**Hand-over note: visit to a building-services operator**

They run offices and hospitals, own their machines and pay for every repair. They want an indoor autonomous delivery robot that drives itself on wheels through corridors and lifts and hands over parcels and meals. Volume is 800 a year.

**Loads**
- Two per trip for different recipients, locked apart: 10 kg each, up to 300 x 250 x 180 mm.
- Bottom of each load 300 to 800 mm above the floor.
- The recipient types a code; the robot then opens by itself, since hands are often full.
- Half a litre spilt on level floor must not reach the electrics.

**Driving**
- 1.2 m/s on the level. It may slow down for 8 degree ramps and for lift sills with a 30 mm gap and a 10 mm step.
- Turns on the spot within 700 mm. At most 1,100 mm tall, so people see over it.
- Nine hours on one charge.
- Stops at stair edges and when it touches someone.
- Uses their existing docks: two sprung contacts 74 mm apart, 42 mm above the floor, 54.6 V, 3 A.

**People**
- Emergency stop to ISO 13850 that needs no software. Staff must be able to roll a stopped or switched-off robot aside.
- Nothing breaks under 250 N leaning on the top or the display, a 200 N palm on the stop, or a 200 N pull at the upper load space.

**Service**
- At most 70 kg empty, for two technicians and a van.
- Battery or a damaged load space exchanged on site with hand tools, the robot standing on its wheels.
- The load area should later take other equipment.

**Money and making**

Factory cost should be near €4,500. We build equipment from sheet metal and plastics. Tooling must pay back within three years, so the tooling money goes to what people see and touch. Two assemblers build each robot with hand tools.

---

## What the building asks of the machine

The pieces add up to an estimated 64 kg against a specified 57 kg, so I size the drive for 64 + 20 = 84 kg.

- **Ramp:** 84 x 9.81 x sin 8° = 115 N, plus about 19 N of rolling drag.
- **Energy:** nine hours at a mean 64 W is 576 Wh. For a pack aged to 80% to hold that, it needs 576 / 0.8 = 720 Wh when new, which is 48 V, 15 Ah.
- **Lift gap:** a 65 mm caster wheel drops 3.7 mm into 30 mm, then meets the 10 mm step.

## Where the wheels, the lidar and the loads go

| Question | Chosen | Rejected | Why |
|---|---|---|---|
| Driven wheels | At mid-length, four casters | 195 mm toward one end | The far end would sweep a circle of 940 mm or more; at mid-length it is about 610 mm |
| Lidar | In a 40 mm slot under the loads | On top, near 1 m | From there it looks over chair legs and low trolleys |
| Load space | Open arch with two slide-in boxes | Closed cabinet | A cabinet is stiffer, but a damaged compartment means stripping the robot |
| Doors | Two leaves a box | One leaf | Open, one leaf reaches about 200 mm beyond the base; two reach about 37 mm |

The slot has a price. The arch stands only on a riser at the door end, with its front uprights 169 mm ahead of the riser's front wall. The deck plate between them is therefore 6 mm steel, with its two large windows kept inboard of the flanks that carry the arch.

## Keeping the driven wheels on the floor

Six rigid wheels would leave the driven ones hanging on uneven floor. Each hub motor therefore sits in an aluminium carrier on two vertical 16 mm rods, with 15.5 mm of travel down and 19.5 mm up to rubber stops. The spring gives 3.8 N/mm x 35.5 mm = 134 N. With the unit's own weight, the tyre presses with 177 N.

- **Torque:** (115 + 19) N x 0.0825 m / 2 = 5.5 N m a wheel, against 5.5 rated and 15 peak. At the full 70 kg empty it would be 5.9 N m, so the mass limit holds no slack for the drive.
- **Grip:** 134 / 354 = 0.38 friction needed on the ramp. Payload goes to the casters and adds no grip.
- **Speed:** 139 rpm on a 165 mm wheel is 1.2 m/s.
- **Brakes:** 6 N m a wheel holds the 4.7 N m of the ramp. On the level, 145 N stops 84 kg from 1.2 m/s in about 0.42 m, if the tyres find a friction of 0.41.

Direct-drive hub motors need no gearbox, belt or separate wheel bearings, which suits both the cost and the repairs.

## Boxes that open, lock and come out

Each box slides on two square-tube rails, plugs into a floating socket and is held by one M4 screw. Upper and lower boxes are identical, so one set of moulds serves 1,600 a year.

A worm gearmotor turns each leaf through a crank and a parallel link, 100° in 2.1 s. The worm holds the leaf where it stops. A friction clutch slips at 1.3 N m, which is 1.3 / 0.156 = 8 N at the leaf's free edge, and spares the worm when someone forces the leaf. One spring-shot bolt passes through an eye on both leaves, so a box stays locked without power.

The drive lies under a steel false floor. On that lies a lift-out rubber tray with a 13 mm deep basin: 345 x 342 x 13 mm is about 1.5 litres.

## Stopping and rolling it aside

One contact of the stop button drops the brake relay at once and the drive relay 0.9 s later. The other opens the driver's quick-stop input and halts the doors. A button beside it lifts both brakes while held. It has its own fuse straight from the pack, so it works with the robot switched off.

## Materials and processes

Tooling money goes mostly to the skin; metal pieces are cut from sheet or bar without tools of their own.

| Pieces | Material | Process | What it asks of the shape |
|---|---|---|---|
| Side panels, liners, deck covers, box hoods | ABS | Injection moulding | Walls 2.5 to 3.5 mm, draft; cross holes by slides or drilled later |
| Bridge, nose, tail, skirt, leaves | PC-ABS | Injection moulding | The same |
| Bridge and base windows, lenses | PC | Injection moulding | 1.3 to 2 mm, bonded |
| Bumpers; cargo trays | TPU; TPE | Injection moulding | Soft, thin webs or rims |
| Floor, mid and deck plates, towers, shelves, riser, brackets | Steel S355 | Laser, some bent or welded | 3 to 6 mm; pressed nuts where sheet is thinner than the fixing screw |
| Uprights, rails | Aluminium 6063 | Sawn profile, drilled | Constant section |
| Wheel carriers, clamps | Aluminium 6061 | Sawn, milled | Square blocks |
| Box bases, leaf skins | Aluminium 5052 | Laser, skins bent | 3 and 2 mm |
| False floors, cranks | Stainless 304 | Laser | Flat |
| Links; clutch hubs | Brass | Laser; turned | Flat; round |

## Bought parts and cables

The main bought parts are the hub motors with brakes, driver, battery, computer, lidar, two depth cameras, 8 inch display, door gearmotors and bolts, casters, ball bushes and switches.

Display, camera, aerial and left pod cables run down the left wall; box, right pod and button wires run down the right. Wheel leads leave through the axle bore in a slack loop. Edge trim covers the sills and lintels of the towers' cable windows. The nose shell and the bridge buttons part at plug pairs.

## Building and repairing

1. Towers, battery strap and suspension go on the floor plate; then electronics, mid plate, wheels and riser.
2. Deck, uprights and lidar are built aside and bolted on.
3. Bridge, liners, rails and covers follow, then the battery and tail shell.
4. Boxes are cycled on the bench and slid in last.

To change the battery, remove four tail-shell screws and two hatch screws, and draw the pack out at the door end. The upper two screws need a short angle key in the 35 mm under the lower box.

## Check against the brief

The changes called for below are not yet in the model that follows, and all of them hold up its release. Ramp torque and turning circle then need new sums.

| Target | Verdict |
|---|---|
| 10 kg a load | To be tested |
| 300 x 250 x 180 mm | Met: 343 deep, 296 between open leaves, 214 over the tray's rim |
| Load bottom 300 to 800 mm | Met: about 350 and 673 |
| Locked apart, opens after a code | Provided; to be tested |
| Half-litre spill | To be tested: the basin holds 1.5 litres on the level, and about 0.7 round a full-size flat load, where one 8 mm deep would hold only 0.5; on a ramp far less |
| 1.2 m/s | Met at rated motor speed: 139 / 60 x 0.518 m = 1.2 m/s, for 19 N x 0.0825 m / 2 = 0.8 N m a wheel against 5.5 |
| 8° ramp | To be tested: the ramp asks for all of the rated 5.5 N m at the estimated mass, and the tyres need a friction of 0.38. The other changes add more; the motors' heat on the longest ramp must be tested |
| Lift sills | To be tested, at 0.6 m/s, with the deck plate's strain measured. Stopped against the 10 mm step, the loaded robot's leading casters ask for about 235 x 1.04 = 245 N, a friction of 0.69 at the tyres: backing off for a run-up, or larger casters, must be worked out |
| Turning in 700 mm | Met as drawn: about 610. To be checked again with the longer tail, wider base and thicker bumpers, which have (700 - 610) / 2 = 45 mm a side between them |
| Height 1,100 mm | Met: 990 |
| 70 kg | 57 specified, 64 estimated, and more with the other changes; to be weighed |
| Nine hours | To be tested when new, just missed when aged: at 80% and a full 48 V, the 15 Ah pack would last 0.8 x 720 / 64 = 9.0 h, with nothing to spare; 12 Ah would last that only when new. The heavier robot's mean draw must be measured. At 3.6 V a cell the pack holds only 39 x 5 x 3.6 = 702 Wh, or 8.8 h when aged, so the draw must fall or the pack and its bay grow. Its 39 cells of 5 Ah, 21.3 x 70.8 mm each, lie five across, two high and four long, and take 107 x 43 x 283 mm of the 130 x 50 x 320 mm case. Whether the protection board fits beside them must be checked, as the bay takes no larger case |
| Docks | Met as drawn: pads 74 apart, 34.5 to 50.5 above the floor. To be checked again at a dock with the thicker bumper, which stands further out just above them |
| Stair edges | Missed just after a reversal; else to be tested |
| Stops on touch | Missed at the door end and flanks; bumpers are at the slot end only and must go all round |
| ISO 13850 stop | To be assessed: the stop circuit must be shown to reach at least performance level c |
| Rolling it aside | Met when stopped or switched off, with about 19 N of drag on the level while the release is held; missed once the pack's own protection has cut out. The release button needs a small reserve battery, whose size, place and charging have to be worked out |
| Leaning, palm and pull loads | Pull and palm missed, as the robot can tip; leaning to be tested. At the screen bracket's root, with the load on the display's lower edge, 250 N x 154 mm / 331 mm³ = 116 MPa, against 355 at yield; the weld there has yet to be calculated |
| Exchange on site | Met: six screws for the battery, one for a box |
| Other equipment | Rails and deck latches provided; to be tested with the first module |
| €4,500 | Not costed: parts and labour have to be priced. Untooled metal pieces, identical boxes and direct-drive motors serve it |
| Tooling paid back in three years | Not shown: the moulds' price has to be set against what they save on 3 x 800 = 2,400 robots |
| Two assemblers, hand tools | To be tried on the first build, with welds and pressed nuts done beforehand |

Weak spots and their cures:

- **Tipping:** a 200 N pull at the upper sill gives 200 x 0.649 = 130 N m. With its weight over the axle and the rear casters swung inward, the empty robot resists with about 628 x 0.146 = 92 N m, so it can tip over under this pull. Two feet must go under a longer tail, 0.30 m from the axle and 25 mm off the floor, which clears the ramps. Leaning 9° on them, with its weight an estimated 0.3 m up, the robot resists with about 628 x (0.30 - 0.05) = 157 N m; this has to be tested, and how the chassis carries the feet has to be worked out.
- **Sway:** about 36 N sideways at 0.9 m already lifts one side's casters. All four must stand wider apart, in a wider base, as the present one leaves them only about 10 mm; the push that tips it has to be worked out.
- **Palm on the stop:** the button faces sideways, so 200 N on it gives 200 x 0.735 = 147 N m about the far driven wheel, against at most 628 x 0.178 = 112. With the brake release beside it, it must move to the top of the bridge, where a palm presses it down. Their places there, the cover's stiffness under a palm and the leads' way past the crossmembers have to be worked out.
- **Deck plate:** at 5 mm its estimated stress on lift sills would be near the fatigue limit at 0.6 m/s. It is 6 mm, for (5 / 6)² = 0.69 of the bending stress and about 1 kg more, and the controller takes no sill faster than 0.6 m/s.
- **Stair edges:** floor sensors lead the trailing casters by 80 mm or more head on, against about 30 mm of stopping from 0.3 m/s. Just after a reversal the lead is only 36 mm head on, and a slanting edge can leave almost none. Sensors must be added, at places to be worked out, so that the lead always exceeds the stopping distance.
- **Bumpers:** they report a touch and do not cushion it. Warned by the lidar, and door end first by the rear depth camera, the controller must slow the robot to 0.15 m/s before it reaches anyone, and to 0.07 down an 8° ramp, where only 145 - 115 = 30 N is left to brake with. Softer bumpers must give by the 9 mm or so it then needs to stop; their section and switches have to be worked out.

design.py (build123d, millimetres) builds the pieces and their assembly, and ends with product, the parts list, where each made piece names the folder of its shop programs. Its other words: bodies: what moves as one, the first standing still; joins: how the copies of a body hold; joints: a tree, each at 0 in the pose drawn; stops: copies that meet at the end of a range; loops: pins that close a linkage; rolls: how it runs on the floor; springs: their two ends; order: each copy with the way it comes from, and how far; show: about six seconds of the product at work; along: threaded on before the wire is fixed; carries: the load of its use; yearly: how many are made in a year; spec: the ratings, loads, sizes and flows of such a product; drives: what moves each axis; tools: tool points with their payload; harnesses: wires and cables with their ends, holds and runs, cut to length. Part 1 of 5:

FILE: design.py
"""Indoor delivery robot: a wheeled base, an open arch with a screen, and two cargo boxes with powered leaves.

The doors face +x. The lidar slot faces -x and leads in travel, so the left side is -y.
"""
import functools
import math
from collections import defaultdict

from build123d import *


# ---------------------------------------------------------------- sizes

# Mouldings
WALL, THIN, FINE = 3, 2.5, 2  # walls of large, middle and small pieces
DRAFT, LEAST_DRAFT = 1, 0.6
SEAM = 0.6
TAPE = 0.15  # adhesive film under bonded covers
REBATE = 1  # seat of an inlaid cover
CUP_FLOOR, CUP_R = 2.2, 4.2  # well that sinks a screw's head
CLEAR = {3: 3.4, 4: 4.5, 5: 5.5, 6: 6.6, 2.2: 2.6, 2.9: 3.3, 3.5: 3.9}  # clearance hole by screw
WIDE = {3: 4, 4: 5}  # the same in a large moulding on a metal plate, with room for the scatter of its shrinkage
PILOT = {2.2: 1.75, 2.9: 2.3, 3.5: 2.8}  # cored hole by thread-forming screw
CLINCH = {3: 4.2, 4: 5.4, 5: 6.4, 6: 8.7}  # hole by self-clinching nut, for sheet that is thinner than its screw

# Side walls. A row is z, the half width at each of HULL_X, then two points (x, y) round the door-end corner.
HULL_X = (-215, -60, 80, 160)
HULL = [(20, 214, 226, 225, 211, 203, 186, 236, 140), (130, 219, 234, 236, 226, 219, 196, 251, 148),
        (250, 219, 233, 235, 225, 219, 195, 252, 148), (340, 220, 231, 228, 215, 217, 190, 252, 148),
        (470, 220, 230, 224, 210, 216, 187, 252, 148), (930, 220, 230, 224, 210, 216, 187, 252, 148)]
RIM, PANEL_WALL = 9, 3.5  # depth of the side panel's return flange, and its wall
# Outlines from the side, as corners (x, z, radius)
CREST = [(-178, 640, 2000), (-163, 828, 60), (-70, 885, 300), (10, 916, 50), (162, 846, 50)]
PANEL = [(-178, 378, 50), *CREST, (166, 285, 60), (255, 233, 35), (255, 130, 600), (245, 47, 20), (86, 47, 18), (27, 276, 25)]
LINER = [(-165, 284.5), (-166, 378, 40), (-178, 408, 50), *CREST, (165, 320.5), (137, 320.5), (137, 284.5)]
MAUVE = [(34, 296, 28), (148, 306, 70), (207, 243, 35), (204, 150, 500), (194, 56, 22), (92, 56, 22)]
LENS = [(215, 229, 13), (249, 217, 22), (249, 130, 400), (240, 55, 12), (206, 57, 12), (212, 140, 400)]
PANEL_SCREWS = [(-159, 770), (-159, 720), (-159, 570), (-159, 483), (-47, 423), (-60, 350), (134, 350), (134, 560), (134, 810), (86, 838), (20, 875), (-45, 850)]
PANEL_LUGS, LUG_W = [(138, 201), (194, 180)], 16  # x, y of the screws that hold the panel's leg under the rear shelf
PANEL_SEAT = 203  # y at which the panel's bosses meet the liner's wells
MAUVE_SCREWS = [(62, 272, 221), (158, 268, 210), (176, 80, 201), (106, 78, 215)]  # x, z and y under the head
BAY = 191  # half width between the liners
BAY_PLAN = [(-195, BAY + 20), (-151, BAY, 6), (117, BAY, 10), (135, BAY + 3.5, 10), (185, BAY + 3.6)]
OVAL_PLUG = (58, 836)  # x, z on the right liner
ANTENNAS = [(45, 720), (45, 540)]  # x, z behind the left liner
STOP, STOP_PAD, STOP_WALL, PANEL_HOLE = (-124, 892), 42, 3.8, 16.2  # x, z of the stop button on the right shoulder; IEC 60947-5-1 hole
RELEASE, RELEASE_PAD = (-62, 914), 22  # beside it, the button that lifts the brakes while it is held
SWITCH, WELL_R = (122, 196, 237), 17  # main switch, sunk in the right side

# Base, slot end
SKIRT_Z, SKIRT_TOP, NOSE_Z, SLOT_Z = 29, 54.6, 55, 224
NOSE_PLAN = [(-281, 0), (-277, 80), (-258, 152), (-214, 207), (-135, 232), (-30, 236), (110, 231)]
NOSE_LEAN = [(50, 0), (100, 2), (150, 6), (SLOT_Z, 14)]  # z, and how far the wall has come in
NOSE_EDGE, SKIRT_TUCK, SKIRT_FLANGE = 14, 14, 38
WHEEL_COVER = [(-240, 59, 2), (-208, 100, 40), (-182, 184, 10), (12, 192, 18), (52, 59, 4), (-106, 59, 10), (-130, 72, 20), (-190, 68, 100)]
WHEEL_FIELD = [(-196, 77, 6), (-174, 172, 8), (2, 179, 14), (36, 66, 4), (-103, 66, 10), (-127, 80, 20)]  # it stands above the border
NAME_FIELD = [(-164, 208), (-138, 176, 12), (138, 176, 12), (164, 208)]
NAME_SEAM = [(-164.5, 207), (164.5, 207), (164.5, 208.4), (-164.5, 208.4)]
CREASE = [(-143, 97), (143, 97), (139, 103), (-139, 103)]
BUMPER = [(-66, 58, 4), (66, 58, 4), (82, 84, 4), (-82, 84, 4)]
CORNER_BUMPER = [(-73, 58, 3), (-89, 84, 4), (-166, 84, 3), (-150, 58, 4)]
BUMPER_T, BUMPER_RIM, BUMPER_WEB = 4.5, 1.6, 1  # its crown, its rims, and the webs between them
RIBBON_T, BUMPER_Z, CORNER_Y = 1.2, 71, 120
OVAL = (-170, 199)  # x, z of the side range sensors
SKIRT_NOTCHES = [(-274, 0), (-271, 74), (-254, 142), (-205, 203), (-130, 225)]
NOSE_SCREWS = [(-130, 178), (-50, 96)]
PAD_Y, PAD_W, PAD_T, PAD_Z = 37, 52, 1.5, 49
PAD_NOSE, PAD_LEAN = -281, 25  # where its lip folds down, and how far that leans back
PAD_SCREWS, PAD_BLOCK_SCREWS = ([(x, PAD_Y + y) for y in (-14, 14)] for x in (-255, -236))
PAD_BLOCK_END, PAD_BLOCK_W, NUT_ROOM = -230, 44, 10
PAD_LUG, PAD_TAIL_W = (-222, PAD_Y), 16  # the cable's screw stands on a tail of the pad, behind the block

# Base, door end
TAIL_X, TAIL_BOW = 258, 15  # the face at y = 120, and how far its middle stands beyond that
TAIL_EDGE, WING_Y = 138, 158
TAIL_KNEE = {0: 252.5, 120: 245, 240: 264}  # z at which its slope starts, by y; at the flanks it follows the side panels' edges
TAIL_SIDE = [(121, 40), (123.5, 90, 300), (126.3, 231, 32), (209.5, 264, 42), (209.5, 400), (260, 400), (260, 40)]  # y, z of what a side panel hides from the door end
TAIL_FLANK, BOX_GAP = 5.4, 2  # how far its flanks lie under the side panels' faces, and its wings under the lower box
BASE_WINDOW = [(-112, 136, 5), (112, 136, 5), (112, 232, 5), (-112, 232, 5)]
SOUND_Z, GRILLE_Z, WINDOW_SEAM_Z, WINDOW_SEAM_DEEP = 190, 163, 185, 0.5  # the window is a grille below its seam
TAIL_TOP_SCREWS, TAIL_FOOT_SCREW, TAIL_FOOT_T = [(150, 120)], (40, 42), 4  # x, y into the deck, and y, z into the battery hatch

# Deck
PAN_Z, DECK_Z = 264, 284
DECK_PLAN = [(44, 224), (-176, 216, 28), (-226, 120, 250), (-238, 0, 500)]
DECK_SLOPE = (-145, 0.1)  # where the top starts to fall toward the lip, and its gradient
DECK_SCREWS = [(-157, 167), (-175, 0), (-80, 0), (32, 0), (-55, 167), (118, 130)]
PAN_SCREWS = [(-160, 110), (5, 170), (5, 0)]
LIDAR_X, LIDAR_W, LIDAR_H, LIDAR_HOLES = -128, 56, 44, 44
CHEEK_NOTCH = [(-127, 360), (-124, 328, 3), (-17, 280, 3), (30, 280), (30, 360)]
CHEEK_WINDOW = [(-133, 358, 2), (-130, 324, 4), (-19, 275, 4), (28, 275, 1), (28, 278, 1)]
LATCH_AT, LATCH_HOLES = (-172, 183, DECK_Z), 18  # spring bolts for other modules; they stand ahead of the lower rails

# Bridge. A row is x, half width at the knee, z of the knee, half width at the shoulder, z of the top.
ARCH = [(-245, 222, 800, 208, 930), (-180, 223, 815, 202, 953), (-120, 226, 856, 192, 973), (-70, 228, 886, 182, 982), (30, 226, 915, 172, 986)]
# Its underside: x, half width at the foot and at the shoulder, z of the top, shoulder radius.
VAULT = [(-245, 216, 199, 913, 18), (-190, 208, 192, 925, 19), (-150, 192, 187, 935, 25), (-105, 191, 186, 949, 36), (-65, 191, 186, 968, 34), (30, 191, 186, 974, 34)]
BROW_X, BROW_Z, BROW_BOW, BROW_RAKE = -226, 930, 26, 0.3  # slot-end face: its middle, its bow at y = 230, its rake
BRIDGE_END = [(-300, 700), (30, 700), (30, 888), (-56, 962, 40), (-84, 1010), (-300, 1010)]
BRIDGE_WINDOW = [(-59, 914, 3), (59, 914, 3), (77, 932, 1), (-77, 932, 1)]
EYE_Z, EMITTER = 925, (-23, -10, 916, 925)
BRIDGE_VENTS, VENT_D = [(-170, 882), (-166, 826)], 6
BRIDGE_SCREWS = [(-185, 120, 933), (-124, 140, 950)]  # x, y and z of the seat
BRIDGE_EAR = (120, 962)  # y, z
CAMERA_X, CAMERA_TILT = -221, 40  # with 90 x 60 degrees it ranges the floor from 0.3 to 4 m ahead
CAMERA, CAMERA_EARS = (14, 44, 10), (10.5, 27)  # its case, and its screws behind and beside the lens

# Screen
SCREEN_AT, SCREEN_TILT = (-19, 0, 961), 20
SCREEN_L, SCREEN_W, SCREEN_T, BEZEL_T = 156, 204, 15, 2.2
DISPLAY_L, DISPLAY_W, DISPLAY_BACK = 122, 162, -6
BEZEL_SCREWS, BEZEL_SEAT = [(-45, 92.5), (60, 92.5)], -10.3
SCREEN_SCREWS = [(-45, 21), (27, 21)]
BRACKET_W, BRACKET_H, BRACKET_END = 72, 15, 35  # the channel under it
SCREEN_SOCKET = (-60, -70, -9.5)  # USB-C

# Chassis
PLATE, HEAVY, MID_T, DECK_T = 3, 4, 5, 6  # sheet thicknesses
FLOOR_Z, MID_Z, DECK_PLATE_Z = 32, 204, 270  # undersides
FLOOR_TOP, MID_TOP, DECK_PLATE_TOP = FLOOR_Z + PLATE, MID_Z + MID_T, DECK_PLATE_Z + DECK_T
DECK_WINDOW = (-110, -5, 40, 140, 20)  # one on either side lightens the deck plate, whose flanks carry the arch
TOWER_X, TOWER_Y = 107, 150  # outer face of the web, and its half width
TOWER_FEET, TOWER_HEADS = [(89, 80), (89, 136)], [(120, 50), (120, 140)]
TOWER_WINDOW, MID_WINDOW, GUARD_T = (36, 104, 138.5, 188), (56, 96, 96), 1.5  # cable windows, and the wall of their edge guards
BOARD_WINDOW = (-92, 84)
SHELF_END, SHELF_TAB = 227, (94, 106)  # the tabs locate a shelf in its tower for welding
GUSSET, GUSSET_TIP, GUSSET_Y = (117, 100), 14, {-1: 113, 1: 126}  # one over each caster
RISER_X = (45, 150)  # outer faces of its walls
RISER_FEET, RISER_HEADS = [(32, 98), (32, 165), (163, 60), (163, 165)], [(66, 60), (66, 170), (130, 60), (130, 160)]
LIDAR_WAY, LIDAR_WAY_D = (84, -24), 20  # hole for the grommet of the lidar's cable
SKIRT_SCREWS = [(-252, PAD_Y), (-166, 197), (-104, 203)]
CLIFFS = {-1: [(-204, 178, 38), (-253, 0, 90)], 1: [(232, 110, 90)]}  # x, y and turn of the floor sensors: beyond the casters at either end
BATTERY, MAT_T, CUSHION_T, CUSHION_FREE = (320, 130, 50), 6, 3, 4.5  # it lies on the floor plate, and slides out at the door end
PACK_END = PLATE - TOWER_X + MAT_T + BATTERY[0]
PACK_SOCKET = (PACK_END, -48, 75)
HATCH_X, HATCH_Z = PACK_END + CUSHION_T, (36, 67)
POST_W, POST_THREAD = 16, 10
POST_AT = (HATCH_X - POST_W / 2, 75)
STRAP_TOP, STRAP_Y = 143, BATTERY[1] / 2 + 0.5 + PLATE
STRAP_FEET, STRAP_BOLTS, STRAP_FLANGE = [(-58, 81), (0, 81), (58, 81)], [(y, z) for y in (-81, 81) for z in (68, 108)], (54, 120)
BOARD_W, BOARD_T, BOARD_HOLES, BOARD_LIFT = 120, 1.6, (5, 50), 5  # holes: from either end, and from the middle
POWER_BOARD, POWER_X = (-44, 64), -47  # its ends; all of it lies before the riser
CONTROLLER_BOARD, CONTROLLER_Z = (-44, 44), 146  # it stands on the mast, right behind the tail shell
DRIVER, DRIVER_X = (86, 150, 31), -176
COMPUTER, COMPUTER_X = (82, 150, 40), 158
# Sockets in their tops: plug, x, y, and the mouth's width and length
DRIVER_SOCKETS = {"supply": ("XT30", -146, -29, 6, 11), "bus": ("JST PH 4", -172, -27, 5, 11), "left phases": ("MR30", -170, -52, 6, 13), "right phases": ("MR30", -170, 52, 6, 13),
                  "left feedback": ("JST PH 7", -192, -50, 5, 17), "right feedback": ("JST PH 7", -192, 50, 5, 17)}
COMPUTER_SOCKETS = {"supply": ("Micro-Fit 2x1", 126, -54, 5, 8), "link": ("JST PH 5", 126, -30, 5, 13), "lidar": ("JST GH 4", 142, -30, 5, 7), "depth": ("USB-A", 180, 30, 5, 13),
                    "video": ("USB-C", 186, -53, 3, 9), "camera": ("USB-A", 186, -30, 5, 13), "wifi": ("SMA", 166, -54, 3, 3), "lte": ("SMA", 164, -32, 3, 3)}
UNIT_SCREWS = [(148, 70), (188, 70)]  # on either shelf
FAN, FAN_T, FAN_HOLES, FAN_Z = 50, 15, 40, 168
MAST_X, MAST_FEET, WING_Z = 232, [(215, 35)], 166  # bracket behind the base window, with a wing for each speaker
SPEAKER_Y, SPEAKER_HOLES, DEPTH_CAMERA_Z, DEPTH_CAMERA_HOLES = 82, 33, 212, 45
LAMP_AT, LAMP_TURN, LAMP_Z, LAMP_HOLES = (206, 152), 35, 145, 80
LAMP_FEET = [(-14, -8), (-14, 8)]
SWITCH_FEET = [(SWITCH[0] + dx, SWITCH[1] - 17) for dx in (-11, 11)]

# Running gear
WHEEL_D, WHEEL_W, WHEEL_Y = 165, 46, 178
AXLE_Z, AXLE_D, AXLE_FLATS, AXLE_BORE = WHEEL_D / 2, 15, 12, 7.5
CARRIER_Y, CARRIER_L, CARRIER_W, CARRIER_H = 124, 150, 40, 25
CARRIER_Z = AXLE_Z + AXLE_FLATS / 2
GUIDE_X, GUIDE_D, GUIDE_L, GUIDE_THREAD = 55, 16, MID_Z - FLOOR_TOP, 16  # the guides are plumb, so neither pulling nor braking changes the tyre's load
BUSH_D, BUSH_L, BUSH_FLANGE, BUSH_FLANGE_T, BUSH_HOLES = 28, 70, 37, 6, 38 / math.sqrt(2)  # LMK16LUU
BUSH_SINK, BUSH_THREAD = 4.1, 12  # of its screws
BUFFER_D, BUFFER_BORE, BUFFER_H = 26, 15.5, 32
CLAMP_L, CLAMP_H, CLAMP_GAP, CLAMP_SCREWS = 50, 20, 0.3, (30, 24)
SPRING_D, SPRING_WIRE, SPRING_COILS, SPRING_FREE = 36, 3.2, 8, 108  # 134 N as fitted, 177 N on the tyre
ADJUSTER, ADJUSTER_OUT = (8, 25), 12  # set screw over the spring: 4.7 N a turn, 20 N either way
SEAT_D, SEAT_T, SEAT_H, SEAT_BORE = 40, 3, 11, 5.8
SPIGOT_R = SPRING_D / 2 - SPRING_WIRE - 1.3
SEAT_PROFILE = [(SEAT_BORE / 2, 0), (SEAT_D / 2, 0), (SEAT_D / 2, SEAT_T), (SPIGOT_R, SEAT_T), (SPIGOT_R, SEAT_H - 5), (SPIGOT_R - 2.5, SEAT_H), (SEAT_BORE / 2, SEAT_H)]
SPRING_Z = (CARRIER_Z + CARRIER_H + SEAT_T, MID_Z - ADJUSTER_OUT - SEAT_T)
CASTERS, CASTER_ROOM = {-1: (195, 105), 1: (168, 132)}, 58  # how far the front and the rear pair stand from the axle and the middle
CASTER_D, CASTER_W, CASTER_H, CASTER_TRAIL = 65, 24, 86, 22
CASTER_PLATE, CASTER_PLATE_T, CASTER_HOLES = 60, 2.5, 46

# Arch frame
UPRIGHT_X, UPRIGHT_Y, UPRIGHT_L = (-124, 95), 204, 544  # 20 x 40 profile with slot 5
SLOT_LIP, SLOT_DEPTH, UPRIGHT_CORE, UPRIGHT_THREAD = 1.8, 6.3, 4.2, 16
CROSS_X, CROSS_BOLTS = (UPRIGHT_X[0] - 20 - HEAVY, UPRIGHT_X[0] + 20), (790, 810)
CAMERA_LANE = -60
BEAM_L, BEAM_T, BEAM_Z, BEAM_SLOPE, BEAM_GROOVE = 210, 15, 956.5, 17, (7, 3)  # it fills the room between the crossmembers, and takes the screen's twist
BEAM_BOLTS = [[(y, z) for y in (-96, -47, 47, 96)] for z in (951.5, 962)]  # through the front and the rear crossmember
RAIL, RAIL_WALL, RAIL_X = 30, 2.5, (-150, 137)
RAIL_Y = BAY - RAIL / 2
RAIL_BOLTS = (UPRIGHT_X[0] + 10, UPRIGHT_X[1] - 10)
RAIL_HATCH, DOCK_WAY = 11, 16  # holes for the bolts' heads and for the socket's leads
LINER_BOLTS, LINER_BOLT_Z = (UPRIGHT_X[0] - 10, UPRIGHT_X[1] + 10), 790
SLEEVE_D, SLEEVE_BORE = 12, 6  # steel sleeves in the liner take the squeeze of every screw that passes it into an upright
RAIL_PIN, RAIL_PIN_L, RAIL_PIN_HOLE = 4, 26, 4.2  # a pin in each upright sets the height of a rail, and carries it
KEEPER_Z = PLATE + 4.75  # over a rail: a cap screw's head holds the edge of the box's base down
RIVET_HOLE, DOCK_SEAT = 6, BAY - RAIL - 1  # blind rivet nuts M4 in a rail, and the y of their heads
TONGUE = 12  # from a rail's end to the screw of its cap
DOCK_X, DOCK_HOLES, DOCK_Y, DOCK_Z = -81, 32, 141, -13  # blind-mate plug of a box, below its base
PLUG_SCREWS = [(DOCK_X + 18, DOCK_Y), (DOCK_X + 28, DOCK_Y)]
LOCK_X, LOCK_Z = -112, -15
LOCK_SCREWS = [(LOCK_X + 15, -DOCK_Y), (LOCK_X + 26, -DOCK_Y)]
POD_PLAN, POD_Z = [(RAIL_X[0] - 0.3, -160), (-186, -160, 4), (-201, -205, 4), (-184, -205, 3), (RAIL_X[0] - 0.3, -190)], 595
POD_H, POD_NECK = 27, -166  # height of its front, and the x behind which it rises to the rail's top
CAP_W, CAP_H, TIE_T, TIE_SINK = 36, 40, 8, 4

# Cargo boxes; z from the underside of the base
BOX_Z = (320, 643)
TONGUE_Z = BOX_Z[1] - RAIL_WALL - WALL - 0.5
BOX_X, BOX_Y, BOX_H, HOOD_SEAM_X = (-211, 146), 177, 272, 111
HOOD_FOOT_Y = 185.5
HOOD_STUDS = [(-135, 182), (0, 182), (125, 182)]
SILL_W, SILL_T, SILL_L, SILL_SCREWS = 16, 6, 388, (-146, -105, 0, 105, 146)
HINGE_X, HINGE_Y, ROD_D, ROD_SEAT = 154.5, 157, 5, 4.95
ROD_Z, LINTEL_Z = (PLATE + 1, BOX_H - THIN - 1), 263
LEAF_T, LEAF_Y, LEAF_Z = 12, (0.6, 164), (10.1, 261)
LEAF_SWING = 100
SKIN_T, SKIN_SCREWS = 2, [(y, z) for y in (12, 146) for z in (34, 142, 250)]  # the inner skin closes the leaf to a box
SKIN_X = -LEAF_T / 2 - SKIN_T
LEAF_STOP = HINGE_X + SKIN_X - 0.3  # x of the stops behind the shut leaves
STOP_PIN, STOP_PIN_D = (-39, -10), 7.1  # of the left leaf, from its hinge; the sill stops it when the leaf is open
BOLT_X, BOLT_Z, BOLT_D, BOLT_THROW = HINGE_X - 20, 16, 5, 12  # one bolt through an eye of each leaf
EYE_Y, EYE_END, EYE_H = 4.1, -30, 12  # the eye's tail keeps the bolt back while a leaf is ajar
BOLT_SCREWS, BOLT_WAY, BOLT_WAY_D = [(BOLT_X - 13, 13), (BOLT_X - 13, 31)], (12, 22), 16
CRANK, LINK = (-20, 35), (85, -31)  # of the left leaf: from shaft to crank pin, and from there to the leaf's pin
CRANK_Z, LINK_Z, LINK_T, LINK_PIN, LINK_HOLE = 10.2, 13.5, 3, 4, 4.3
CRANK_TOP = CRANK_Z + PLATE
THRUST_D, THRUST_T, DISC_T, DISC_H = 22, 1.5, 0.8, 1.1  # the clutch's disc spring as set, 1.35 free: 490 N
CLUTCH_Z, CLUTCH_D, CLUTCH_BORE, SET_SCREW_Z = (3.8, 22), 18, 6.1, 7
SPIGOT_D, SPIGOT_THREAD, SPIGOT_FLAT, FLAT_Z = 10, 8, 4.3, CRANK_TOP - 0.4  # M10 x 1
MAGNET_R, MAGNET_Z = 28, 5
MOTOR_AT = (HINGE_X - LINK[0], HINGE_Y + LINK[1])
MOTOR_HOLES = [(x, y) for x in (-25, 8) for y in (-9, 9)]
FALSE_FLOOR_Z, FALSE_FLOOR_T = 25, 1.5
FALSE_FLOOR_POSTS = [(-190, 150), (-20, 160), (125, 70), (-120, 0), (0, 0)]
TUB_H, TUB_LEAN = 15, 8
TRAY_X, TRAY_Y, TRAY_H = (-70, 112), 153, 30
TRAY_SCREWS = [(-55, 90), (22, 60)]
DOOR_BOARD = [(40, 107, 2), (87, 107, 2), (87, 122, 2), (104, 122, 2)]
DOOR_BOARD_SCREWS, DOOR_BOARD_DROP = [(46, 62), (98, 62)], 3
DOOR_LAMP = (86.5, 22)  # pilot lamp of the door board


# ---------------------------------------------------------------- drawing aids

def tan(degrees):
    return math.tan(math.radians(degrees))


def both(points):
    """The points and their mirror images in y."""
    return [(p[0], side * p[1], *p[2:]) for p in points for side in ((-1, 1) if p[1] else (1,))]


def pair(point):
    """A point (y, z) and its mirror image."""
    return [(-point[0], point[1]), point]


def whole(half):
    """The corners of a plan that is symmetric in y."""
    return [*half, *((p[0], -p[1], *p[2:]) for p in half[::-1] if p[1])]


def oblong(u0, u1, v0, v1, radius=0):
    return [(u0, v0, radius), (u1, v0, radius), (u1, v1, radius), (u0, v1, radius)]


def grid(du, dv, u=0, v=0):
    return [(u + i * du / 2, v + j * dv / 2) for i in (-1, 1) for j in (-1, 1)]


def outline(corners, inset=0):
    """A closed wire through corners (u, v, radius), moved inward by inset."""
    points = [Vector(*c[:2]) for c in corners]
    hand = math.copysign(1, sum(a.cross(b).Z for a, b in zip(points, points[1:] + points[:1])))
    turns = []
    for before, p, after, corner in zip(points[-1:] + points, points, points[1:] + points[:1], corners):
        a, b = (p - before).normalized(), (after - p).normalized()
        angle = math.atan2(a.cross(b).Z, a.dot(b))
        p += Vector(-a.Y - b.Y, a.X + b.X) * (hand * inset / (1 + a.dot(b)))
        radius = max(corner[2] - inset * hand * math.copysign(1, angle), 0.6) if any(corner[2:]) else 0
        reach = radius * math.tan(abs(angle) / 2)
        turns.append((p - a * reach, p + (b - a).normalized() * (radius / math.cos(angle / 2) - radius), p + b * reach) if radius else (p,))
    edges = []
    for turn, following in zip(turns, turns[1:] + turns[:1]):
        if len(turn) > 1:
            edges.append(Edge.make_three_point_arc(*turn))
        edges.append(Edge.make_line(turn[-1], following[0]))
    return Wire(edges)


def prism(corners, plane, start, end, inset=0, draft=0, true_at=None):
    """The outline carried along the plane's normal. It has its size at true_at, and narrows along the normal by draft."""
    true_at = start if true_at is None else true_at
    wires = [plane.offset(at) * outline(corners, inset + (at - true_at) * tan(draft)) for at in (start, end)]
    return Solid.make_loft(wires, ruled=True) if draft else Solid.extrude(Face(wires[0]), plane.z_dir * (end - start))


def brick(x0, x1, y0, y1, z0, z1):
    return Solid.make_box(abs(x1 - x0), abs(y1 - y0), abs(z1 - z0), Plane((min(x0, x1), min(y0, y1), min(z0, z1))))


def peg(at, way, radius, length, draft=0):
    """A cylinder from at along way; with draft, a cone that widens that way."""
    plane = Plane(at, z_dir=way)
    return Solid.make_cone(radius, radius + length * tan(draft), length, plane) if draft else Solid.make_cylinder(radius, length, plane)


def cored(at, way, screw, depth):
    """The hole in a boss for a thread-forming screw."""
    return peg(at, way, PILOT[screw] / 2, depth, -LEAST_DRAFT)


def blend(rows, at):
    """The row at this place, on curves through the given rows that never overshoot them."""
    rates = [[(v - u) / (b[0] - a[0]) for u, v in zip(a[1:], b[1:])] for a, b in zip(rows, rows[1:])]
    slopes = [rates[0], *([2 * p * q / (p + q) if p * q > 0 else 0 for p, q in zip(a, b)] for a, b in zip(rates, rates[1:])), rates[-1]]
    k = max(0, min(sum(at >= row[0] for row in rows) - 1, len(rows) - 2))
    step = rows[k + 1][0] - rows[k][0]
    t = (at - rows[k][0]) / step
    return [(1 - t) ** 2 * ((1 + 2 * t) * a + t * step * p) + t * t * ((3 - 2 * t) * b + (t - 1) * step * q)
            for a, b, p, q in zip(rows[k][1:], rows[k + 1][1:], slopes[k], slopes[k + 1])]


def stations(rows, count):
    return [rows[0][0] + (rows[-1][0] - rows[0][0]) * k / (count - 1) for k in range(count)]


def fair_curve(points, z, inset, count):
    """A smooth level curve through the points, moved to its right by inset."""
    line = Edge.make_spline([Vector(x, y, z) for x, y in points])
    spots = [line @ (k / count) + (line % (k / count)).cross(Vector(0, 0, 1)) * inset for k in range(count + 1)]
    return Edge.make_spline(spots, parameters=list(range(count + 1)))


def folded(path, t):
    """The section of a bent sheet whose middle follows the path; the inside radius is one thickness."""
    points = [Vector(*p) for p in path]
    ways = [(b - a).normalized() for a, b in zip(points, points[1:])]
    left, right = [], []
    for p, a, b in zip(points, ways[:1] + ways, ways + ways[-1:]):
        out, turn = Vector(-a.Y - b.Y, a.X + b.X) * (t / 2 / (1 + a.dot(b))), round(a.cross(b).Z, 6)
        left.append(((p + out).X, (p + out).Y, turn and (t if turn > 0 else 2 * t)))
        right.append(((p - out).X, (p - out).Y, turn and (2 * t if turn > 0 else t)))
    return Face(outline(right + left[::-1]))


def holes(plane, points, d, start, end):
    """Round holes along the plane's normal."""
    return [peg(plane.from_local_coords((*p[:2], start)), plane.z_dir, d / 2, end - start) for p in points]


XY, XZ, YZ = Plane.XY, Plane.XZ, Plane.YZ
PX, PY, PZ = Vector(1, 0, 0), Vector(0, 1, 0), Vector(0, 0, 1)
CUT, KEEP = Mode.SUBTRACT, Mode.INTERSECT
ON_BASE, HANGING = (Align.CENTER, Align.CENTER, Align.MIN), (Align.CENTER, Align.CENTER, Align.MAX)


# ---------------------------------------------------------------- the skin: bodies that the covers are cut from

@functools.cache
def hull(inset=0):
    """Both side walls, crowned along the robot, swelling into the base and turning round its door-end corners."""
    wires = []
    for z in stations(HULL, 15):
        row = blend(HULL, z)
        right = fair_curve([*zip(HULL_X, row), row[4:6], row[6:8], (row[6] + 45, row[7] - 85)], z, inset, 20)
        left = right.mirror(XZ)
        wires.append(Wire([right, Edge.make_line(right @ 1, left @ 1), left, Edge.make_line(left @ 0, right @ 0)]))
    return Solid.make_loft(wires)


def side_view(corners, inset=0, draft=DRAFT):
    """An outline from the side, carried through the left wall."""
    return prism(corners, XZ, 105, 255, inset, draft, true_at=220)


def panel_shadow(inset=-SEAM):
    """The side panel's outline, right across the robot: its neighbours end there."""
    return prism(PANEL, XZ, -300, 300, inset)


def nose_plan(z, inset):
    edge = fair_curve([(x, -y) for x, y in NOSE_PLAN[:0:-1]] + NOSE_PLAN, z, inset, 28)
    return Wire([edge, Edge.make_line(edge @ 1, edge @ 0)])


@functools.cache
def nose(inset=0):
    """The base under the slot."""
    levels = stations([NOSE_LEAN[0], (SLOT_Z - inset,)], 5)
    body = Solid.make_loft([nose_plan(z, inset + blend(NOSE_LEAN, z)[0]) for z in levels])
    return body.fillet(NOSE_EDGE - inset, [body.faces().sort_by(Axis.Z)[-1].edges().sort_by(SortBy.LENGTH)[-1]])


def nose_band(*rows):
    """A ruled body through plans of the base, each given as (z, inset)."""
    return Solid.make_loft([nose_plan(z, inset) for z, inset in rows], ruled=True)


@functools.cache
def tail(inset=0):
    """The base at the door end: a bowed face, and a slope that sweeps up to the lower sill."""
    wires = []
    for y in (-240, -120, 0, 120, 240):
        bow = TAIL_BOW * (1 - (y / 120) ** 2)
        x = TAIL_X + bow
        wires.append(XZ.offset(y) * outline([(100, SKIRT_Z - 1.7), (x - 34, SKIRT_Z - 0.2 + bow / 80, 10), (x - 12, 44, 15), (x, 130, 500), (x, TAIL_KNEE[abs(y)], 24),
                                             (171.5, 288, 42), (170, BOX_Z[0] - BOX_GAP - 0.4, 4), (100, BOX_Z[0] - BOX_GAP + 0.5)], inset))
    return Solid.make_loft(wires)


def threshold(inset=0):
    """The gap between the tail's wings, which the lower box's tray slides through."""
    return prism(oblong(-WING_Y, WING_Y, DECK_Z + 1, 400, 3), YZ, 90, 300, -inset, -LEAST_DRAFT, true_at=TAIL_TOP_SCREWS[0][0])


def arch_section(x, inset):
    knee_y, knee_z, shoulder, top = blend(ARCH, x)
    half = [(knee_y + 4, 750), (knee_y, knee_z, 40), (shoulder, top - 5, 34)]
    return outline([*half, (0, top + 1, 2000), *((-p[0], *p[1:]) for p in half[::-1])], inset)


def vault_section(x, inset):
    foot, shoulder, top, radius = blend(VAULT, x)
    return outline([(foot, 740), (shoulder, top - 3, radius), (0, top + 1, 2000), (-shoulder, top - 3, radius), (-foot, 740)], -inset)


@functools.cache
def arch(inset=0):
    """The outside of the bridge."""
    return Solid.make_loft([YZ.offset(x) * arch_section(x, inset) for x in stations(ARCH, 7)])


@functools.cache
def vault(inset=0):
    """The room under the bridge, less the chin that holds the camera window; inset goes into the bridge."""
    room = Solid.make_loft([YZ.offset(x) * vault_section(x, inset) for x in stations(VAULT, 11)])
    chin = Solid.make_loft([XY.offset(z + inset) * outline(oblong(-260, x, -y, y, 4), inset) for z, x, y in ((912, -212, 62), (932, -208, 84))], ruled=True)
    return room - chin


def brow(inset=0):
    """All that lies behind the bridge's bowed and raked slot-end face."""
    wires = []
    for z in (720, 1005):
        x = BROW_X + inset * 1.05 - BROW_RAKE * (z - BROW_Z)
        corners = [(x + BROW_BOW * 1.2, 252, z), (25, 252, z), (25, -252, z), (x + BROW_BOW * 1.2, -252, z)]
        wires.append(Wire([Edge.make_three_point_arc(corners[-1], (x, 0, z), corners[0]), *(Edge.make_line(a, b) for a, b in zip(corners, corners[1:]))]))
    return Solid.make_loft(wires, ruled=True)


def bridge_end(inset=0):
    """All that lies before the bridge's swept door-end edge."""
    return prism(BRIDGE_END, XZ, -270, 270, inset)


def screen_notch(inset=0, draft=DRAFT):
    return prism(oblong(-97.5, 60, -SCREEN_W / 2 - SEAM, SCREEN_W / 2 + SEAM, 6), XY, 940, 1000, inset, draft, true_at=970)


def deck(inset=0):
    """The deck's plan, opening upward into the two cheeks."""
    body = prism(whole(DECK_PLAN), XY, PAN_Z + inset, 430, inset, -DRAFT, true_at=PAN_Z)
    return body.fillet(5 - inset, body.faces().sort_by(Axis.Z)[0].edges().sort_by(Axis.X)[:-1])


def under_deck(inset=0, cheeks=False):
    """All below the deck's top, which falls toward its lip."""
    x, fall = DECK_SLOPE
    top = [(-169, DECK_Z + (-169 - x) * fall, 8), (-166, 420), (200, 420)] if cheeks else [(x, DECK_Z, 250), (200, DECK_Z)]
    return prism([(-290, 230), (-290, DECK_Z + (-290 - x) * fall), *top, (200, 230)], XZ, -290, 290, inset)


@functools.cache
def oval_seat():
    """The flat on the left of the base that a range sensor lies on."""
    point, normal = nose().find_intersection_points(Axis((OVAL[0], -300, OVAL[1]), PY))[0]
    return Plane(point - normal * 1.2, x_dir=PZ.cross(normal), z_dir=normal)


@functools.cache
def shoulder_seat(at):
    """The flat on the bridge's right shoulder that a button stands on."""
    point, normal = arch().find_intersection_points(Axis((at[0], 300, at[1]), -PY))[0]
    return Plane(point + normal, x_dir=normal.cross(PZ), z_dir=normal)


def cliff_places(end):
    """In plan, of the floor sensors at this end."""
    return [Pos(x, y) * Rot(0, 0, math.copysign(turn, y)) for x, y, turn in both(CLIFFS[end])]


def cheek_seat():
    """The inside of the deck's left cheek, with x and y as x and z of the side view."""
    (x0, y0), (x1, y1, _) = DECK_PLAN[:2]
    along = Vector(x0 - x1, y1 - y0).normalized()
    origin = Vector(0, THIN + TAPE - y0 - x0 * along.Y / along.X + PAN_Z * tan(DRAFT))
    return Plane(origin, x_dir=along, z_dir=along.cross(PZ) - PZ * tan(DRAFT))


CAMERA_SEAT = Plane(Pos(CAMERA_X, 0, EYE_Z) * Rot(0, -CAMERA_TILT, 0))  # the camera looks along its -x


def pod_seat():
    """The front of the left pod."""
    a, b = (Vector(*corner[:2]) for corner in POD_PLAN[1:3])
    level = (b - a).normalized().cross(PZ)
    return Plane((a + b) / 2 + PZ * (POD_Z + POD_H / 2) - level * POD_H / 2 * tan(DRAFT), x_dir=b - a, z_dir=level + PZ * tan(DRAFT))


# ---------------------------------------------------------------- covers

def rim_line(inset=0):
    """All that lies inboard of the side panel's rim, which is shallower along the tail shell."""
    return hull(RIM - inset) + (hull(TAIL_FLANK - 0.4 - inset) & side_view(oblong(TAIL_EDGE - 1, 290, 30, BOX_Z[0] + 0.5), -inset))


@functools.cache
def make_left_side_panel(drilled=True):
    with BuildPart() as panel:
        add(side_view(PANEL))
        add(hull(), mode=KEEP)
        fillet(panel.faces().filter_by(GeomType.BSPLINE).sort_by(SortBy.AREA)[-1].edges(), 3.5)
        add(rim_line(), mode=CUT)
        add(side_view(PANEL, WALL) & hull(PANEL_WALL), mode=CUT)
        bosses = [peg((x, -PANEL_SEAT, z), -PY, 3.4, 40, LEAST_DRAFT) for x, z in PANEL_SCREWS]
        wells = [peg((x, -y, z), -PY, 5.6, 25, DRAFT) for x, z, y in MAUVE_SCREWS]
        ribs = [prism(oblong(-95, 68, z - 0.7, z + 0.7), XZ, 221.5, 240, draft=-LEAST_DRAFT) for z in (400, 500, 700, 790)]
        lugs = [prism(oblong(x - LUG_W / 2, x + LUG_W / 2, CASTER_H - WALL, CASTER_H), XZ, y - 6, 240, draft=-LEAST_DRAFT, true_at=y + 6) for x, y in PANEL_LUGS]
        add(Compound(bosses + wells + ribs + lugs) & hull(WALL - 1))
        add(Compound([cored((x, -PANEL_SEAT, z), -PY, 3.5, 30) for x, z in PANEL_SCREWS]) & hull(PANEL_WALL - 0.7), mode=CUT)
        # seats and openings of the corner cover and the lens
        add([side_view(corners, -0.3, -DRAFT) - hull(REBATE) for corners in (MAUVE, LENS)], mode=CUT)
        add([side_view(MAUVE, 34, -DRAFT), side_view(LENS, 5, -DRAFT)], mode=CUT)
        add([peg((x, -y - CUP_FLOOR, z), -PY, 3.5, 25, DRAFT) for x, z, y in MAUVE_SCREWS], mode=CUT)
        add(holes(XZ, MAUVE_SCREWS, CLEAR[2.9], 190, 230), mode=CUT)
        if drilled:
            add(holes(XY, [(x, -y) for x, y in PANEL_LUGS], CLEAR[4], CASTER_H - 5, CASTER_H + 1), mode=CUT)
    return panel.part


def make_right_side_panel():
    return mirror(make_left_side_panel(), XZ)


def make_left_corner_cover():
    with BuildPart() as cover:
        add(side_view(MAUVE, 0.2, -DRAFT))
        add(hull(REBATE - TAPE - FINE), mode=KEEP)
        add(hull(REBATE - TAPE), mode=CUT)
        add(Compound([peg((x, -y - CUP_FLOOR, z), -PY, 2.9, 25, LEAST_DRAFT) for x, z, y in MAUVE_SCREWS]) & hull())
        add(Compound([cored((x, -y - CUP_FLOOR, z), -PY, 2.9, 25) for x, z, y in MAUVE_SCREWS]) & hull(0.4), mode=CUT)
    return cover.part


def make_right_corner_cover():
    floor = Vector(SWITCH) + PY * SEAM
    with BuildPart() as cover:
        add(make_left_corner_cover().mirror(XZ))
        add(peg(floor, PY, WELL_R + 1.6, 45, LEAST_DRAFT) & hull())
        add(peg(floor, PY, WELL_R, 45, -LEAST_DRAFT), mode=CUT)
    return cover.part


def make_left_lamp_lens():
    with BuildPart() as lens:
        add(side_view(LENS, 0.1, -DRAFT))
        add(hull(REBATE - TAPE - FINE), mode=KEEP)
        add(hull(REBATE - TAPE), mode=CUT)
    return lens.part


def make_right_lamp_lens():
    return mirror(make_left_lamp_lens(), XZ)


def bay(inset=0):
    """The room between the liners; inset goes into them."""
    return prism(whole(BAY_PLAN), XY, 240, 960, -inset)


def liner_room(inset):
    """The hollow of the left liner. Its rim is open under the bridge and over the deck."""
    gaps = [prism(corners, XZ, 180, 250, inset, -DRAFT) for corners in (oblong(-156, 4, 800, 950), oblong(-156, 128, 250, 330))]
    return (prism(LINER, XZ, 181, 249, inset + SEAM, -DRAFT, true_at=215) + gaps) - bay(inset)


def cheek_gap(inset=0):
    """The liner's rim ends behind the deck's cheek."""
    return prism(oblong(-200, -140, 250, 392), XZ, 211 + inset, 240, draft=-3)


RAIL_Z = [z - RAIL / 2 for z in BOX_Z]
SLEEVES = [(x, z + up) for x in RAIL_BOLTS for z in BOX_Z for up in (-RAIL / 2, KEEPER_Z)] + [(x, LINER_BOLT_Z) for x in LINER_BOLTS]
RAIL_PINS = [(x, z) for x in UPRIGHT_X for z in RAIL_Z]


@functools.cache
def make_left_liner():
    with BuildPart() as liner:
        add(prism(LINER, XZ, 185, 240, SEAM, -DRAFT, true_at=215))
        add(hull(RIM + 0.4), mode=KEEP)
        add(bay(), mode=CUT)
        add(liner_room(WALL) - [peg((x, -PANEL_SEAT, z), PY, CUP_R + 2, 15, DRAFT) for x, z in PANEL_SCREWS], mode=CUT)
        add(cheek_gap(), mode=CUT)
        add([peg((x, CUP_FLOOR - PANEL_SEAT, z), PY, CUP_R, 15, DRAFT) for x, z in PANEL_SCREWS], mode=CUT)
        add(holes(XZ, PANEL_SCREWS, CLEAR[3.5], 195, 204), mode=CUT)
        add(holes(XZ, SLEEVES, SLEEVE_D + 0.2, 190, 195) + holes(XZ, RAIL_PINS, RAIL_PIN + 1, 190, 195), mode=CUT)
        add(holes(XZ, [(DOCK_X, z) for z in RAIL_Z], DOCK_WAY - 2, 190, 195), mode=CUT)  # cable ways, which keep the wires off the rails' edges
    return liner.part


def make_right_liner():
    with BuildPart() as liner:
        add(make_left_liner().mirror(XZ))
        with BuildSketch(XZ.offset(-BAY)):
            with Locations(OVAL_PLUG):
                SlotOverall(30.4, 13.4)
        extrude(amount=-WALL, mode=CUT)
    return liner.part


def make_bridge_cover(drilled=True):
    with BuildPart() as cover:
        add(arch())
        add(bridge_end(), mode=KEEP)
        add(brow(), mode=KEEP)
        add(panel_shadow(), mode=CUT)
        add(arch(THIN) & bridge_end(THIN), mode=CUT)
        add(vault(THIN + 0.4), mode=CUT)
        add([screen_notch(), brick(-300, BROW_X - 1.3, -250, 250, 900, 1000)], mode=CUT)  # the brow's edge ends in a land
        add(Compound([peg(at, PZ, 3.4, 40, LEAST_DRAFT) for at in both(BRIDGE_SCREWS)]) & arch(THIN / 2))
        add(Compound([cored(at, PZ, 3.5, 30) for at in both(BRIDGE_SCREWS)]) & arch(THIN - 0.5), mode=CUT)
        for button, pad in ((STOP, STOP_PAD), (RELEASE, RELEASE_PAD)):  # flats for each button and its nut
            at, out = shoulder_seat(button).origin, shoulder_seat(button).z_dir
            add([peg(at, -out, pad / 2, 2.4, 80) - arch(1), peg(at - out * STOP_WALL, out, 11, 1.5, 80)])
            if drilled:
                add(peg(at, -out, PANEL_HOLE / 2, STOP_WALL), mode=CUT)
    return cover.part


def bridge_wells(radius, drop=0):
    return [peg((x, y, z - drop), -PZ, radius, 25, DRAFT) for x, y, z in both(BRIDGE_SCREWS)]


def make_bridge_liner(drilled=True):
    ear_x = CROSS_X[1] - THIN
    with BuildPart() as liner:
        add(arch(THIN + 0.4))
        add(bridge_end(), mode=KEEP)
        add(brow(), mode=KEEP)
        add(panel_shadow(), mode=CUT)
        add(vault(), mode=CUT)
        ears_at = [CAMERA_SEAT.from_local_coords(at) for at in both([CAMERA_EARS])]
        posts = [prism(oblong(p.X - 3, p.X + 7, p.Y - 2.4, p.Y + 2.4), XY, 913, 940, draft=DRAFT, true_at=p.Z).split(CAMERA_SEAT, Keep.BOTTOM) for p in ears_at]
        ears = [prism(oblong(ear_x + 0.05, ear_x + 2.35, y - 9, y + 9), XY, 940, BRIDGE_EAR[1] + 6, draft=LEAST_DRAFT, true_at=BRIDGE_EAR[1])
                for y in (-BRIDGE_EAR[0], BRIDGE_EAR[0])]
        add(brow(THIN) - vault(THIN) - (bridge_wells(CUP_R + 2) + posts + ears), mode=CUT)
        add([screen_notch(draft=-DRAFT), brick(-300, BROW_X + 0.3, -250, 250, 900, 1000)], mode=CUT)
        add(prism([(-23.5, 916), (23.5, 916), (36, 945), (-36, 945)], YZ, -240, -217), mode=CUT)  # the camera's view
        add(bridge_wells(CUP_R, CUP_FLOOR), mode=CUT)
        add(holes(XY, both(BRIDGE_SCREWS), CLEAR[3.5], 925, 955), mode=CUT)
        if drilled:
            add(holes(YZ, pair(BRIDGE_EAR), CLEAR[4], ear_x - 1, ear_x + 4), mode=CUT)
            add(holes(CAMERA_SEAT, both([CAMERA_EARS]), PILOT[2.2], -6.5, 0) + holes(XZ, BRIDGE_VENTS, VENT_D, -212, 212), mode=CUT)
    return liner.part


def make_bridge_window():
    with BuildPart() as window:
        add(prism(BRIDGE_WINDOW, YZ, -240, -200))
        add(brow(-1.4), mode=KEEP)
        add(peg((-240, 0, EYE_Z), PX, 5.5, 30, 2) & brow(-2))  # the eye
        add(prism(oblong(*EMITTER, 1), YZ, -240, -200, draft=2, true_at=BROW_X) - brow(-1), mode=CUT)
        add(brow(-TAPE), mode=CUT)
    return window.part


def make_deck_pan():
    with BuildPart() as pan:
        add(deck())
        add(under_deck(cheeks=True), mode=KEEP)
        add([panel_shadow(), prism(CHEEK_NOTCH, XZ, -240, 240)], mode=CUT)
        add(deck(THIN) - [peg((x, y, DECK_PLATE_Z), -PZ, CUP_R + 2.4, 6, DRAFT) for x, y in both(PAN_SCREWS)], mode=CUT)
        add([peg((x, y, DECK_PLATE_Z - CUP_FLOOR), -PZ, CUP_R + 0.3, 6, DRAFT) for x, y in both(PAN_SCREWS)], mode=CUT)
        add(holes(XY, both(PAN_SCREWS), WIDE[4], PAN_Z, DECK_Z), mode=CUT)
        with BuildSketch(XY.offset(PAN_Z)):
            with Locations((LIDAR_X, 0)):
                RectangleRounded(LIDAR_W + 2, LIDAR_W + 2, 7)
        extrude(amount=THIN, mode=CUT)
    return pan.part


def make_cheek_window():
    with BuildPart() as window:
        with BuildSketch():
            add(Face(outline(CHEEK_WINDOW)))
        extrude(amount=FINE / 2, both=True)
    return window.part


LATCH_SCREWS = both([(LATCH_AT[0], LATCH_AT[1] + k * LATCH_HOLES / 2) for k in (-1, 1)])


def plinths(inset=0):
    return [prism(oblong(x - 6.5, x + 6, y - 16, y + 15, 3), XY, DECK_Z - 5 - 2 * inset, z - inset, inset, 5, true_at=z) for x, y, z in both([LATCH_AT])]


def make_deck_cover():
    with BuildPart() as cover:
        with BuildSketch(XY.offset(PAN_Z)):
            add(Face(outline(whole([(TAIL_EDGE + THIN, 227), *DECK_PLAN[1:]]), THIN + 0.5)))
            with Locations(*both([(0, BAY + 32)])):
                Rectangle(300, 60, mode=CUT)  # the side walls stand here
        extrude(amount=30)
        add(under_deck(), mode=KEEP)
        wells = [peg((x, y, DECK_PLATE_TOP), PZ, CUP_R + 2.2, 12, DRAFT) for x, y in both(DECK_SCREWS)]
        ribs = [prism(oblong(-140, 105, y - 0.6, y + 0.6), XY, DECK_PLATE_TOP + 0.2, DECK_Z, draft=-DRAFT) for y in (-110, 110)]
        add(plinths())
        add([under_deck(THIN) - (wells + ribs), *plinths(THIN)], mode=CUT)
        add(holes(XY, LATCH_SCREWS, CLEAR[3], PAN_Z, DECK_Z), mode=CUT)
        add([peg((x, y, DECK_PLATE_TOP + CUP_FLOOR), PZ, CUP_R + 0.3, 12, DRAFT) for x, y in both(DECK_SCREWS)], mode=CUT)
        add(holes(XY, both(DECK_SCREWS), WIDE[4], PAN_Z, DECK_Z), mode=CUT)
    return cover.part


def front_view(corners, inset=0, draft=0):
    """An outline from the slot end, carried through the base's front."""
    return prism(corners, YZ, -300, -215, inset, -draft, true_at=-275)

def make_nose_shell():
    seat = oval_seat()
    flat = prism(oblong(-20.5, 20.5, -9, 9, 8.9), seat, 0, 4, draft=-30)
    eye = prism(oblong(OVAL[0] - 14.5, OVAL[0] + 17, OVAL[1] - 7, OVAL[1] + 6.5, 1), XZ, 190, 240)
    bed = prism(WHEEL_COVER, XZ, 172, 250, -0.4) - nose(0.7)
    with BuildPart() as shell:
        add(nose())
        add([panel_shadow(), brick(-300, 200, -260, 260, 0, NOSE_Z)], mode=CUT)
        bosses = [peg((x, y, MID_TOP), PZ, 3.5, 14, DRAFT) for x, y in both(NOSE_SCREWS)]
        ribs = [prism(oblong(-235, 15, y - 0.75, y + 0.75), XY, MID_TOP + 4, SLOT_Z, draft=-DRAFT) for y in (-75, 0, 75)]
        add(nose(WALL) - (bosses + ribs), mode=CUT)
        add([cored((x, y, MID_TOP), PZ, 3.5, 12) for x, y in both(NOSE_SCREWS)], mode=CUT)
        add([front_view(corners) - nose(0.7) for corners in (NAME_FIELD, CREASE)], mode=CUT)
        add(front_view(NAME_SEAM) - nose(1.4), mode=CUT)
        for cutter in (bed, flat, eye):
            add([cutter, cutter.mirror(XZ)], mode=CUT)
        add([front_view(oblong(y - 7, y + 7, BUMPER_Z - 4, BUMPER_Z + 4, 1)) for y in (-CORNER_Y, 0, CORNER_Y)], mode=CUT)  # the bumper switches' sockets
    return shell.part


def make_left_wheel_cover():
    with BuildPart() as cover:
        add(prism(WHEEL_COVER, XZ, 172, 250, draft=LEAST_DRAFT, true_at=180))
        add(nose(0.7 - TAPE - FINE), mode=KEEP)
        add(prism(WHEEL_FIELD, XZ, 172, 250, draft=DRAFT, true_at=230) & nose(-TAPE - FINE))
        add(nose(0.7 - TAPE), mode=CUT)
    return cover.part


def make_right_wheel_cover():
    return mirror(make_left_wheel_cover(), XZ)


RIBBON = oblong(-68, 68, BUMPER_Z - 5, BUMPER_Z + 5, 1)
CORNER_RIBBON = oblong(-CORNER_Y - 32, 33 - CORNER_Y, BUMPER_Z - 5, BUMPER_Z + 5, 1)


def bumper_band(*half):
    """A section carried round the nose, as (distance from the bumper's middle, height over the shell) from its edge inward."""
    rows = [(BUMPER_Z - dz, high) for dz, high in half] + [(BUMPER_Z + dz, high) for dz, high in half[::-1]]
    return nose_band(*((z, blend(NOSE_LEAN, z)[0] - high) for z, high in rows))


def make_bumper(corners=BUMPER):
    """Hollow, and bonded by its two rims only. Its crown gives on thin webs, and a rib under it presses the switch"""
    with BuildPart() as strip:
        add(front_view(corners, draft=DRAFT))
        add(bumper_band((15, BUMPER_RIM), (11.5, BUMPER_RIM + 0.2), (3.5, BUMPER_T)), mode=KEEP)
        rib, roof = TAPE + RIBBON_T, BUMPER_T - BUMPER_WEB
        hollow = bumper_band((10.6, -1), (10.4, rib - 0.2), (3.4, roof), (1.3, roof), (0.9, rib - 0.5))
        add(hollow & front_view(corners, BUMPER_WEB, DRAFT), mode=CUT)
        add(nose(-rib) & front_view(oblong(-180, 180, BUMPER_Z - 10, BUMPER_Z + 10)), mode=CUT)  # rib and end walls stand off the shell by the switch's thickness
        add(nose(-TAPE), mode=CUT)
    return strip.part


def make_left_corner_bumper():
    return make_bumper(CORNER_BUMPER)


def make_right_corner_bumper():
    return mirror(make_left_corner_bumper(), XZ)


FRONT_CASTERS = both([(-CASTERS[-1][0], CASTERS[-1][1])])


def skirt_room(inset=0):
    return nose_band((FLOOR_Z + inset, SKIRT_TUCK + 1.8 + inset), (NOSE_Z - 6.5, 4.9 + inset), (NOSE_Z + 15, 4.6 + inset))


def make_skirt():
    with BuildPart() as skirt:
        add(nose_band((SKIRT_Z, SKIRT_TUCK), (SKIRT_TOP - 3, 0.1), (SKIRT_TOP, 0)))
        add(nose_band((SKIRT_TOP - 1, WALL + 0.45), (SKIRT_TOP + 3, WALL + 0.6)))  # lip that locates the nose shell
        add(skirt_room(), mode=CUT)
        add(nose_band((SKIRT_Z - 1, SKIRT_FLANGE), (FLOOR_Z + 1, SKIRT_FLANGE - 0.2)), mode=CUT)
        openings = [oblong(82, 200, -260, 260), oblong(-84, 120, -WHEEL_Y - 29, WHEEL_Y + 29, 8)]
        openings += [oblong(-300, -260, y - PAD_W / 2 - 1, y + PAD_W / 2 + 1) for y in (-PAD_Y, PAD_Y)]
        for corners, z in zip(openings, (20, 20, FLOOR_Z + 1, FLOOR_Z + 1)):
            add(prism(corners, XY, z, 70, draft=-DRAFT), mode=CUT)
        add([peg((x, y, 20), PZ, 2.6, 50, DRAFT) for x, y in both(SKIRT_NOTCHES)], mode=CUT)
        add(holes(XY, FRONT_CASTERS, 2 * CASTER_ROOM, 20, FLOOR_Z + 0.5), mode=CUT)
        with BuildSketch(XY.offset(FLOOR_Z + 0.5)):  # round the floor sensors
            with Locations(*cliff_places(-1)):
                SlotOverall(41, 19)
            with Locations((CLIFFS[-1][1][0] + 10, 0)):
                Rectangle(20, 41)
        extrude(amount=-2 * WALL, mode=CUT)
        add(holes(XY, both(SKIRT_SCREWS), CLEAR[4], 20, FLOOR_Z + 0.5), mode=CUT)
    return skirt.part


def tail_view(inset=0):
    return prism(BASE_WINDOW, YZ, 235, 290, inset, -DRAFT, true_at=265)


def tail_gaps(inset=0):
    """The tail shell is open toward the chassis and round the casters. It ends at the side panels, and comes off without them."""
    corners = [prism([(side * 62, 0), (side * 62, 35), (side * 128, 47.5), (side * 250, 47.5), (side * 250, 0)], YZ, 100, 290, inset, DRAFT, true_at=245) for side in (-1, 1)]
    flank = prism(TAIL_SIDE, YZ, 100, 290, inset, -LEAST_DRAFT, true_at=TAIL_X)
    return [brick(0, TAIL_EDGE - inset, -250, 250, 0, 400), flank, flank.mirror(XZ),
            prism(whole([(100, 250), (229, 250), (229, 58), (212, 45)]), XY, 0, 100, inset), *corners]


def tail_body(inset=0):
    return (tail(inset) & hull(TAIL_FLANK + inset)) - threshold(inset)


def tail_wells(radius, floor=0):
    return [peg((HATCH_X + HEAVY + floor, y, z), PX, radius, 40, DRAFT) for y, z in pair(TAIL_FOOT_SCREW)]


def make_tail_shell(drilled=True):
    with BuildPart() as shell:
        add(tail_body())
        add(tail_body(WALL), mode=CUT)
        for gap in tail_gaps():
            add(gap, mode=CUT)
        add(tail_view(-0.3) - tail(REBATE), mode=CUT)
        add(tail_view(6), mode=CUT)
        add(Compound(tail_wells(CUP_R + FINE)) & tail(WALL / 2))
        add(tail_wells(CUP_R, TAIL_FOOT_T), mode=CUT)
        add(holes(YZ, pair(TAIL_FOOT_SCREW), CLEAR[4], HATCH_X, HATCH_X + 10), mode=CUT)
        if drilled:
            add(holes(XY, both(TAIL_TOP_SCREWS), CLEAR[4], DECK_Z - 5, DECK_Z + 5), mode=CUT)
    return shell.part


def make_base_window():
    with BuildPart() as window:
        add(tail_view(0.2))
        add(tail(REBATE - TAPE - FINE), mode=KEEP)
        add(tail(REBATE - TAPE), mode=CUT)
        add(prism(oblong(-120, 120, WINDOW_SEAM_Z - 0.6, WINDOW_SEAM_Z + 0.6), YZ, 240, 290) - tail(REBATE - TAPE - FINE + WINDOW_SEAM_DEEP), mode=CUT)
        with BuildSketch(YZ.offset(240)):  # sound slits
            with Locations((0, GRILLE_Z)):
                with GridLocations(52, 6, 4, 6):
                    SlotOverall(48, 2)
        extrude(amount=50, mode=CUT)
    return window.part


def tongue(end, way):
    """The tab and boss that reach into the left upper rail from its end, and the boss's hole."""
    low = BOX_Z[1] - RAIL + RAIL_WALL
    reach = sorted((end - way * 1.5, end + way * (TONGUE + 6)))
    at = (end + way * TONGUE, -RAIL_Y, low)
    tab = prism(oblong(*reach, -RAIL_Y - 11.8, -RAIL_Y + 11.8), XY, TONGUE_Z, TONGUE_Z + WALL)
    return tab + peg(at, PZ, 3.1, TONGUE_Z - low + 1, LEAST_DRAFT) - cored(at, PZ, 3.5, TONGUE_Z - low)


def tongue_gap(end):
    """The wall is open under the tongue."""
    return prism(oblong(end - 4, end + 4, -RAIL_Y - 12, -RAIL_Y + 12), XY, 590, TONGUE_Z, draft=LEAST_DRAFT, true_at=TONGUE_Z)


def pod_body(inset=0):
    shoulder = [(-220, 580), (-220, POD_Z + POD_H), (POD_NECK - 8, POD_Z + POD_H), (POD_NECK, BOX_Z[1] + 5), (-140, BOX_Z[1] + 5), (-140, 580)]
    return prism(POD_PLAN, XY, POD_Z - bool(inset), BOX_Z[1] - 1.5 - inset, inset, DRAFT, true_at=POD_Z) & prism(shoulder, XZ, 150, 215, inset)


def pod_window(inset=0):
    middle = pod_seat().origin
    return prism(oblong(middle.Y - 16, middle.Y + 15, middle.Z - 6.5, middle.Z + 6.5, 1), YZ, -215, -184, inset, LEAST_DRAFT, true_at=middle.X)


def make_left_sensor_pod():
    with BuildPart() as pod:
        add(pod_body())
        chamfer(pod.faces().sort_by(Axis.Z)[-1].edges(), 1)
        add(pod_body(FINE), mode=CUT)
        add(tongue_gap(RAIL_X[0]), mode=CUT)
        add(tongue(RAIL_X[0], 1))
        add(pod_window(), mode=CUT)
    return pod.part


def make_right_sensor_pod():
    return mirror(make_left_sensor_pod(), XZ)
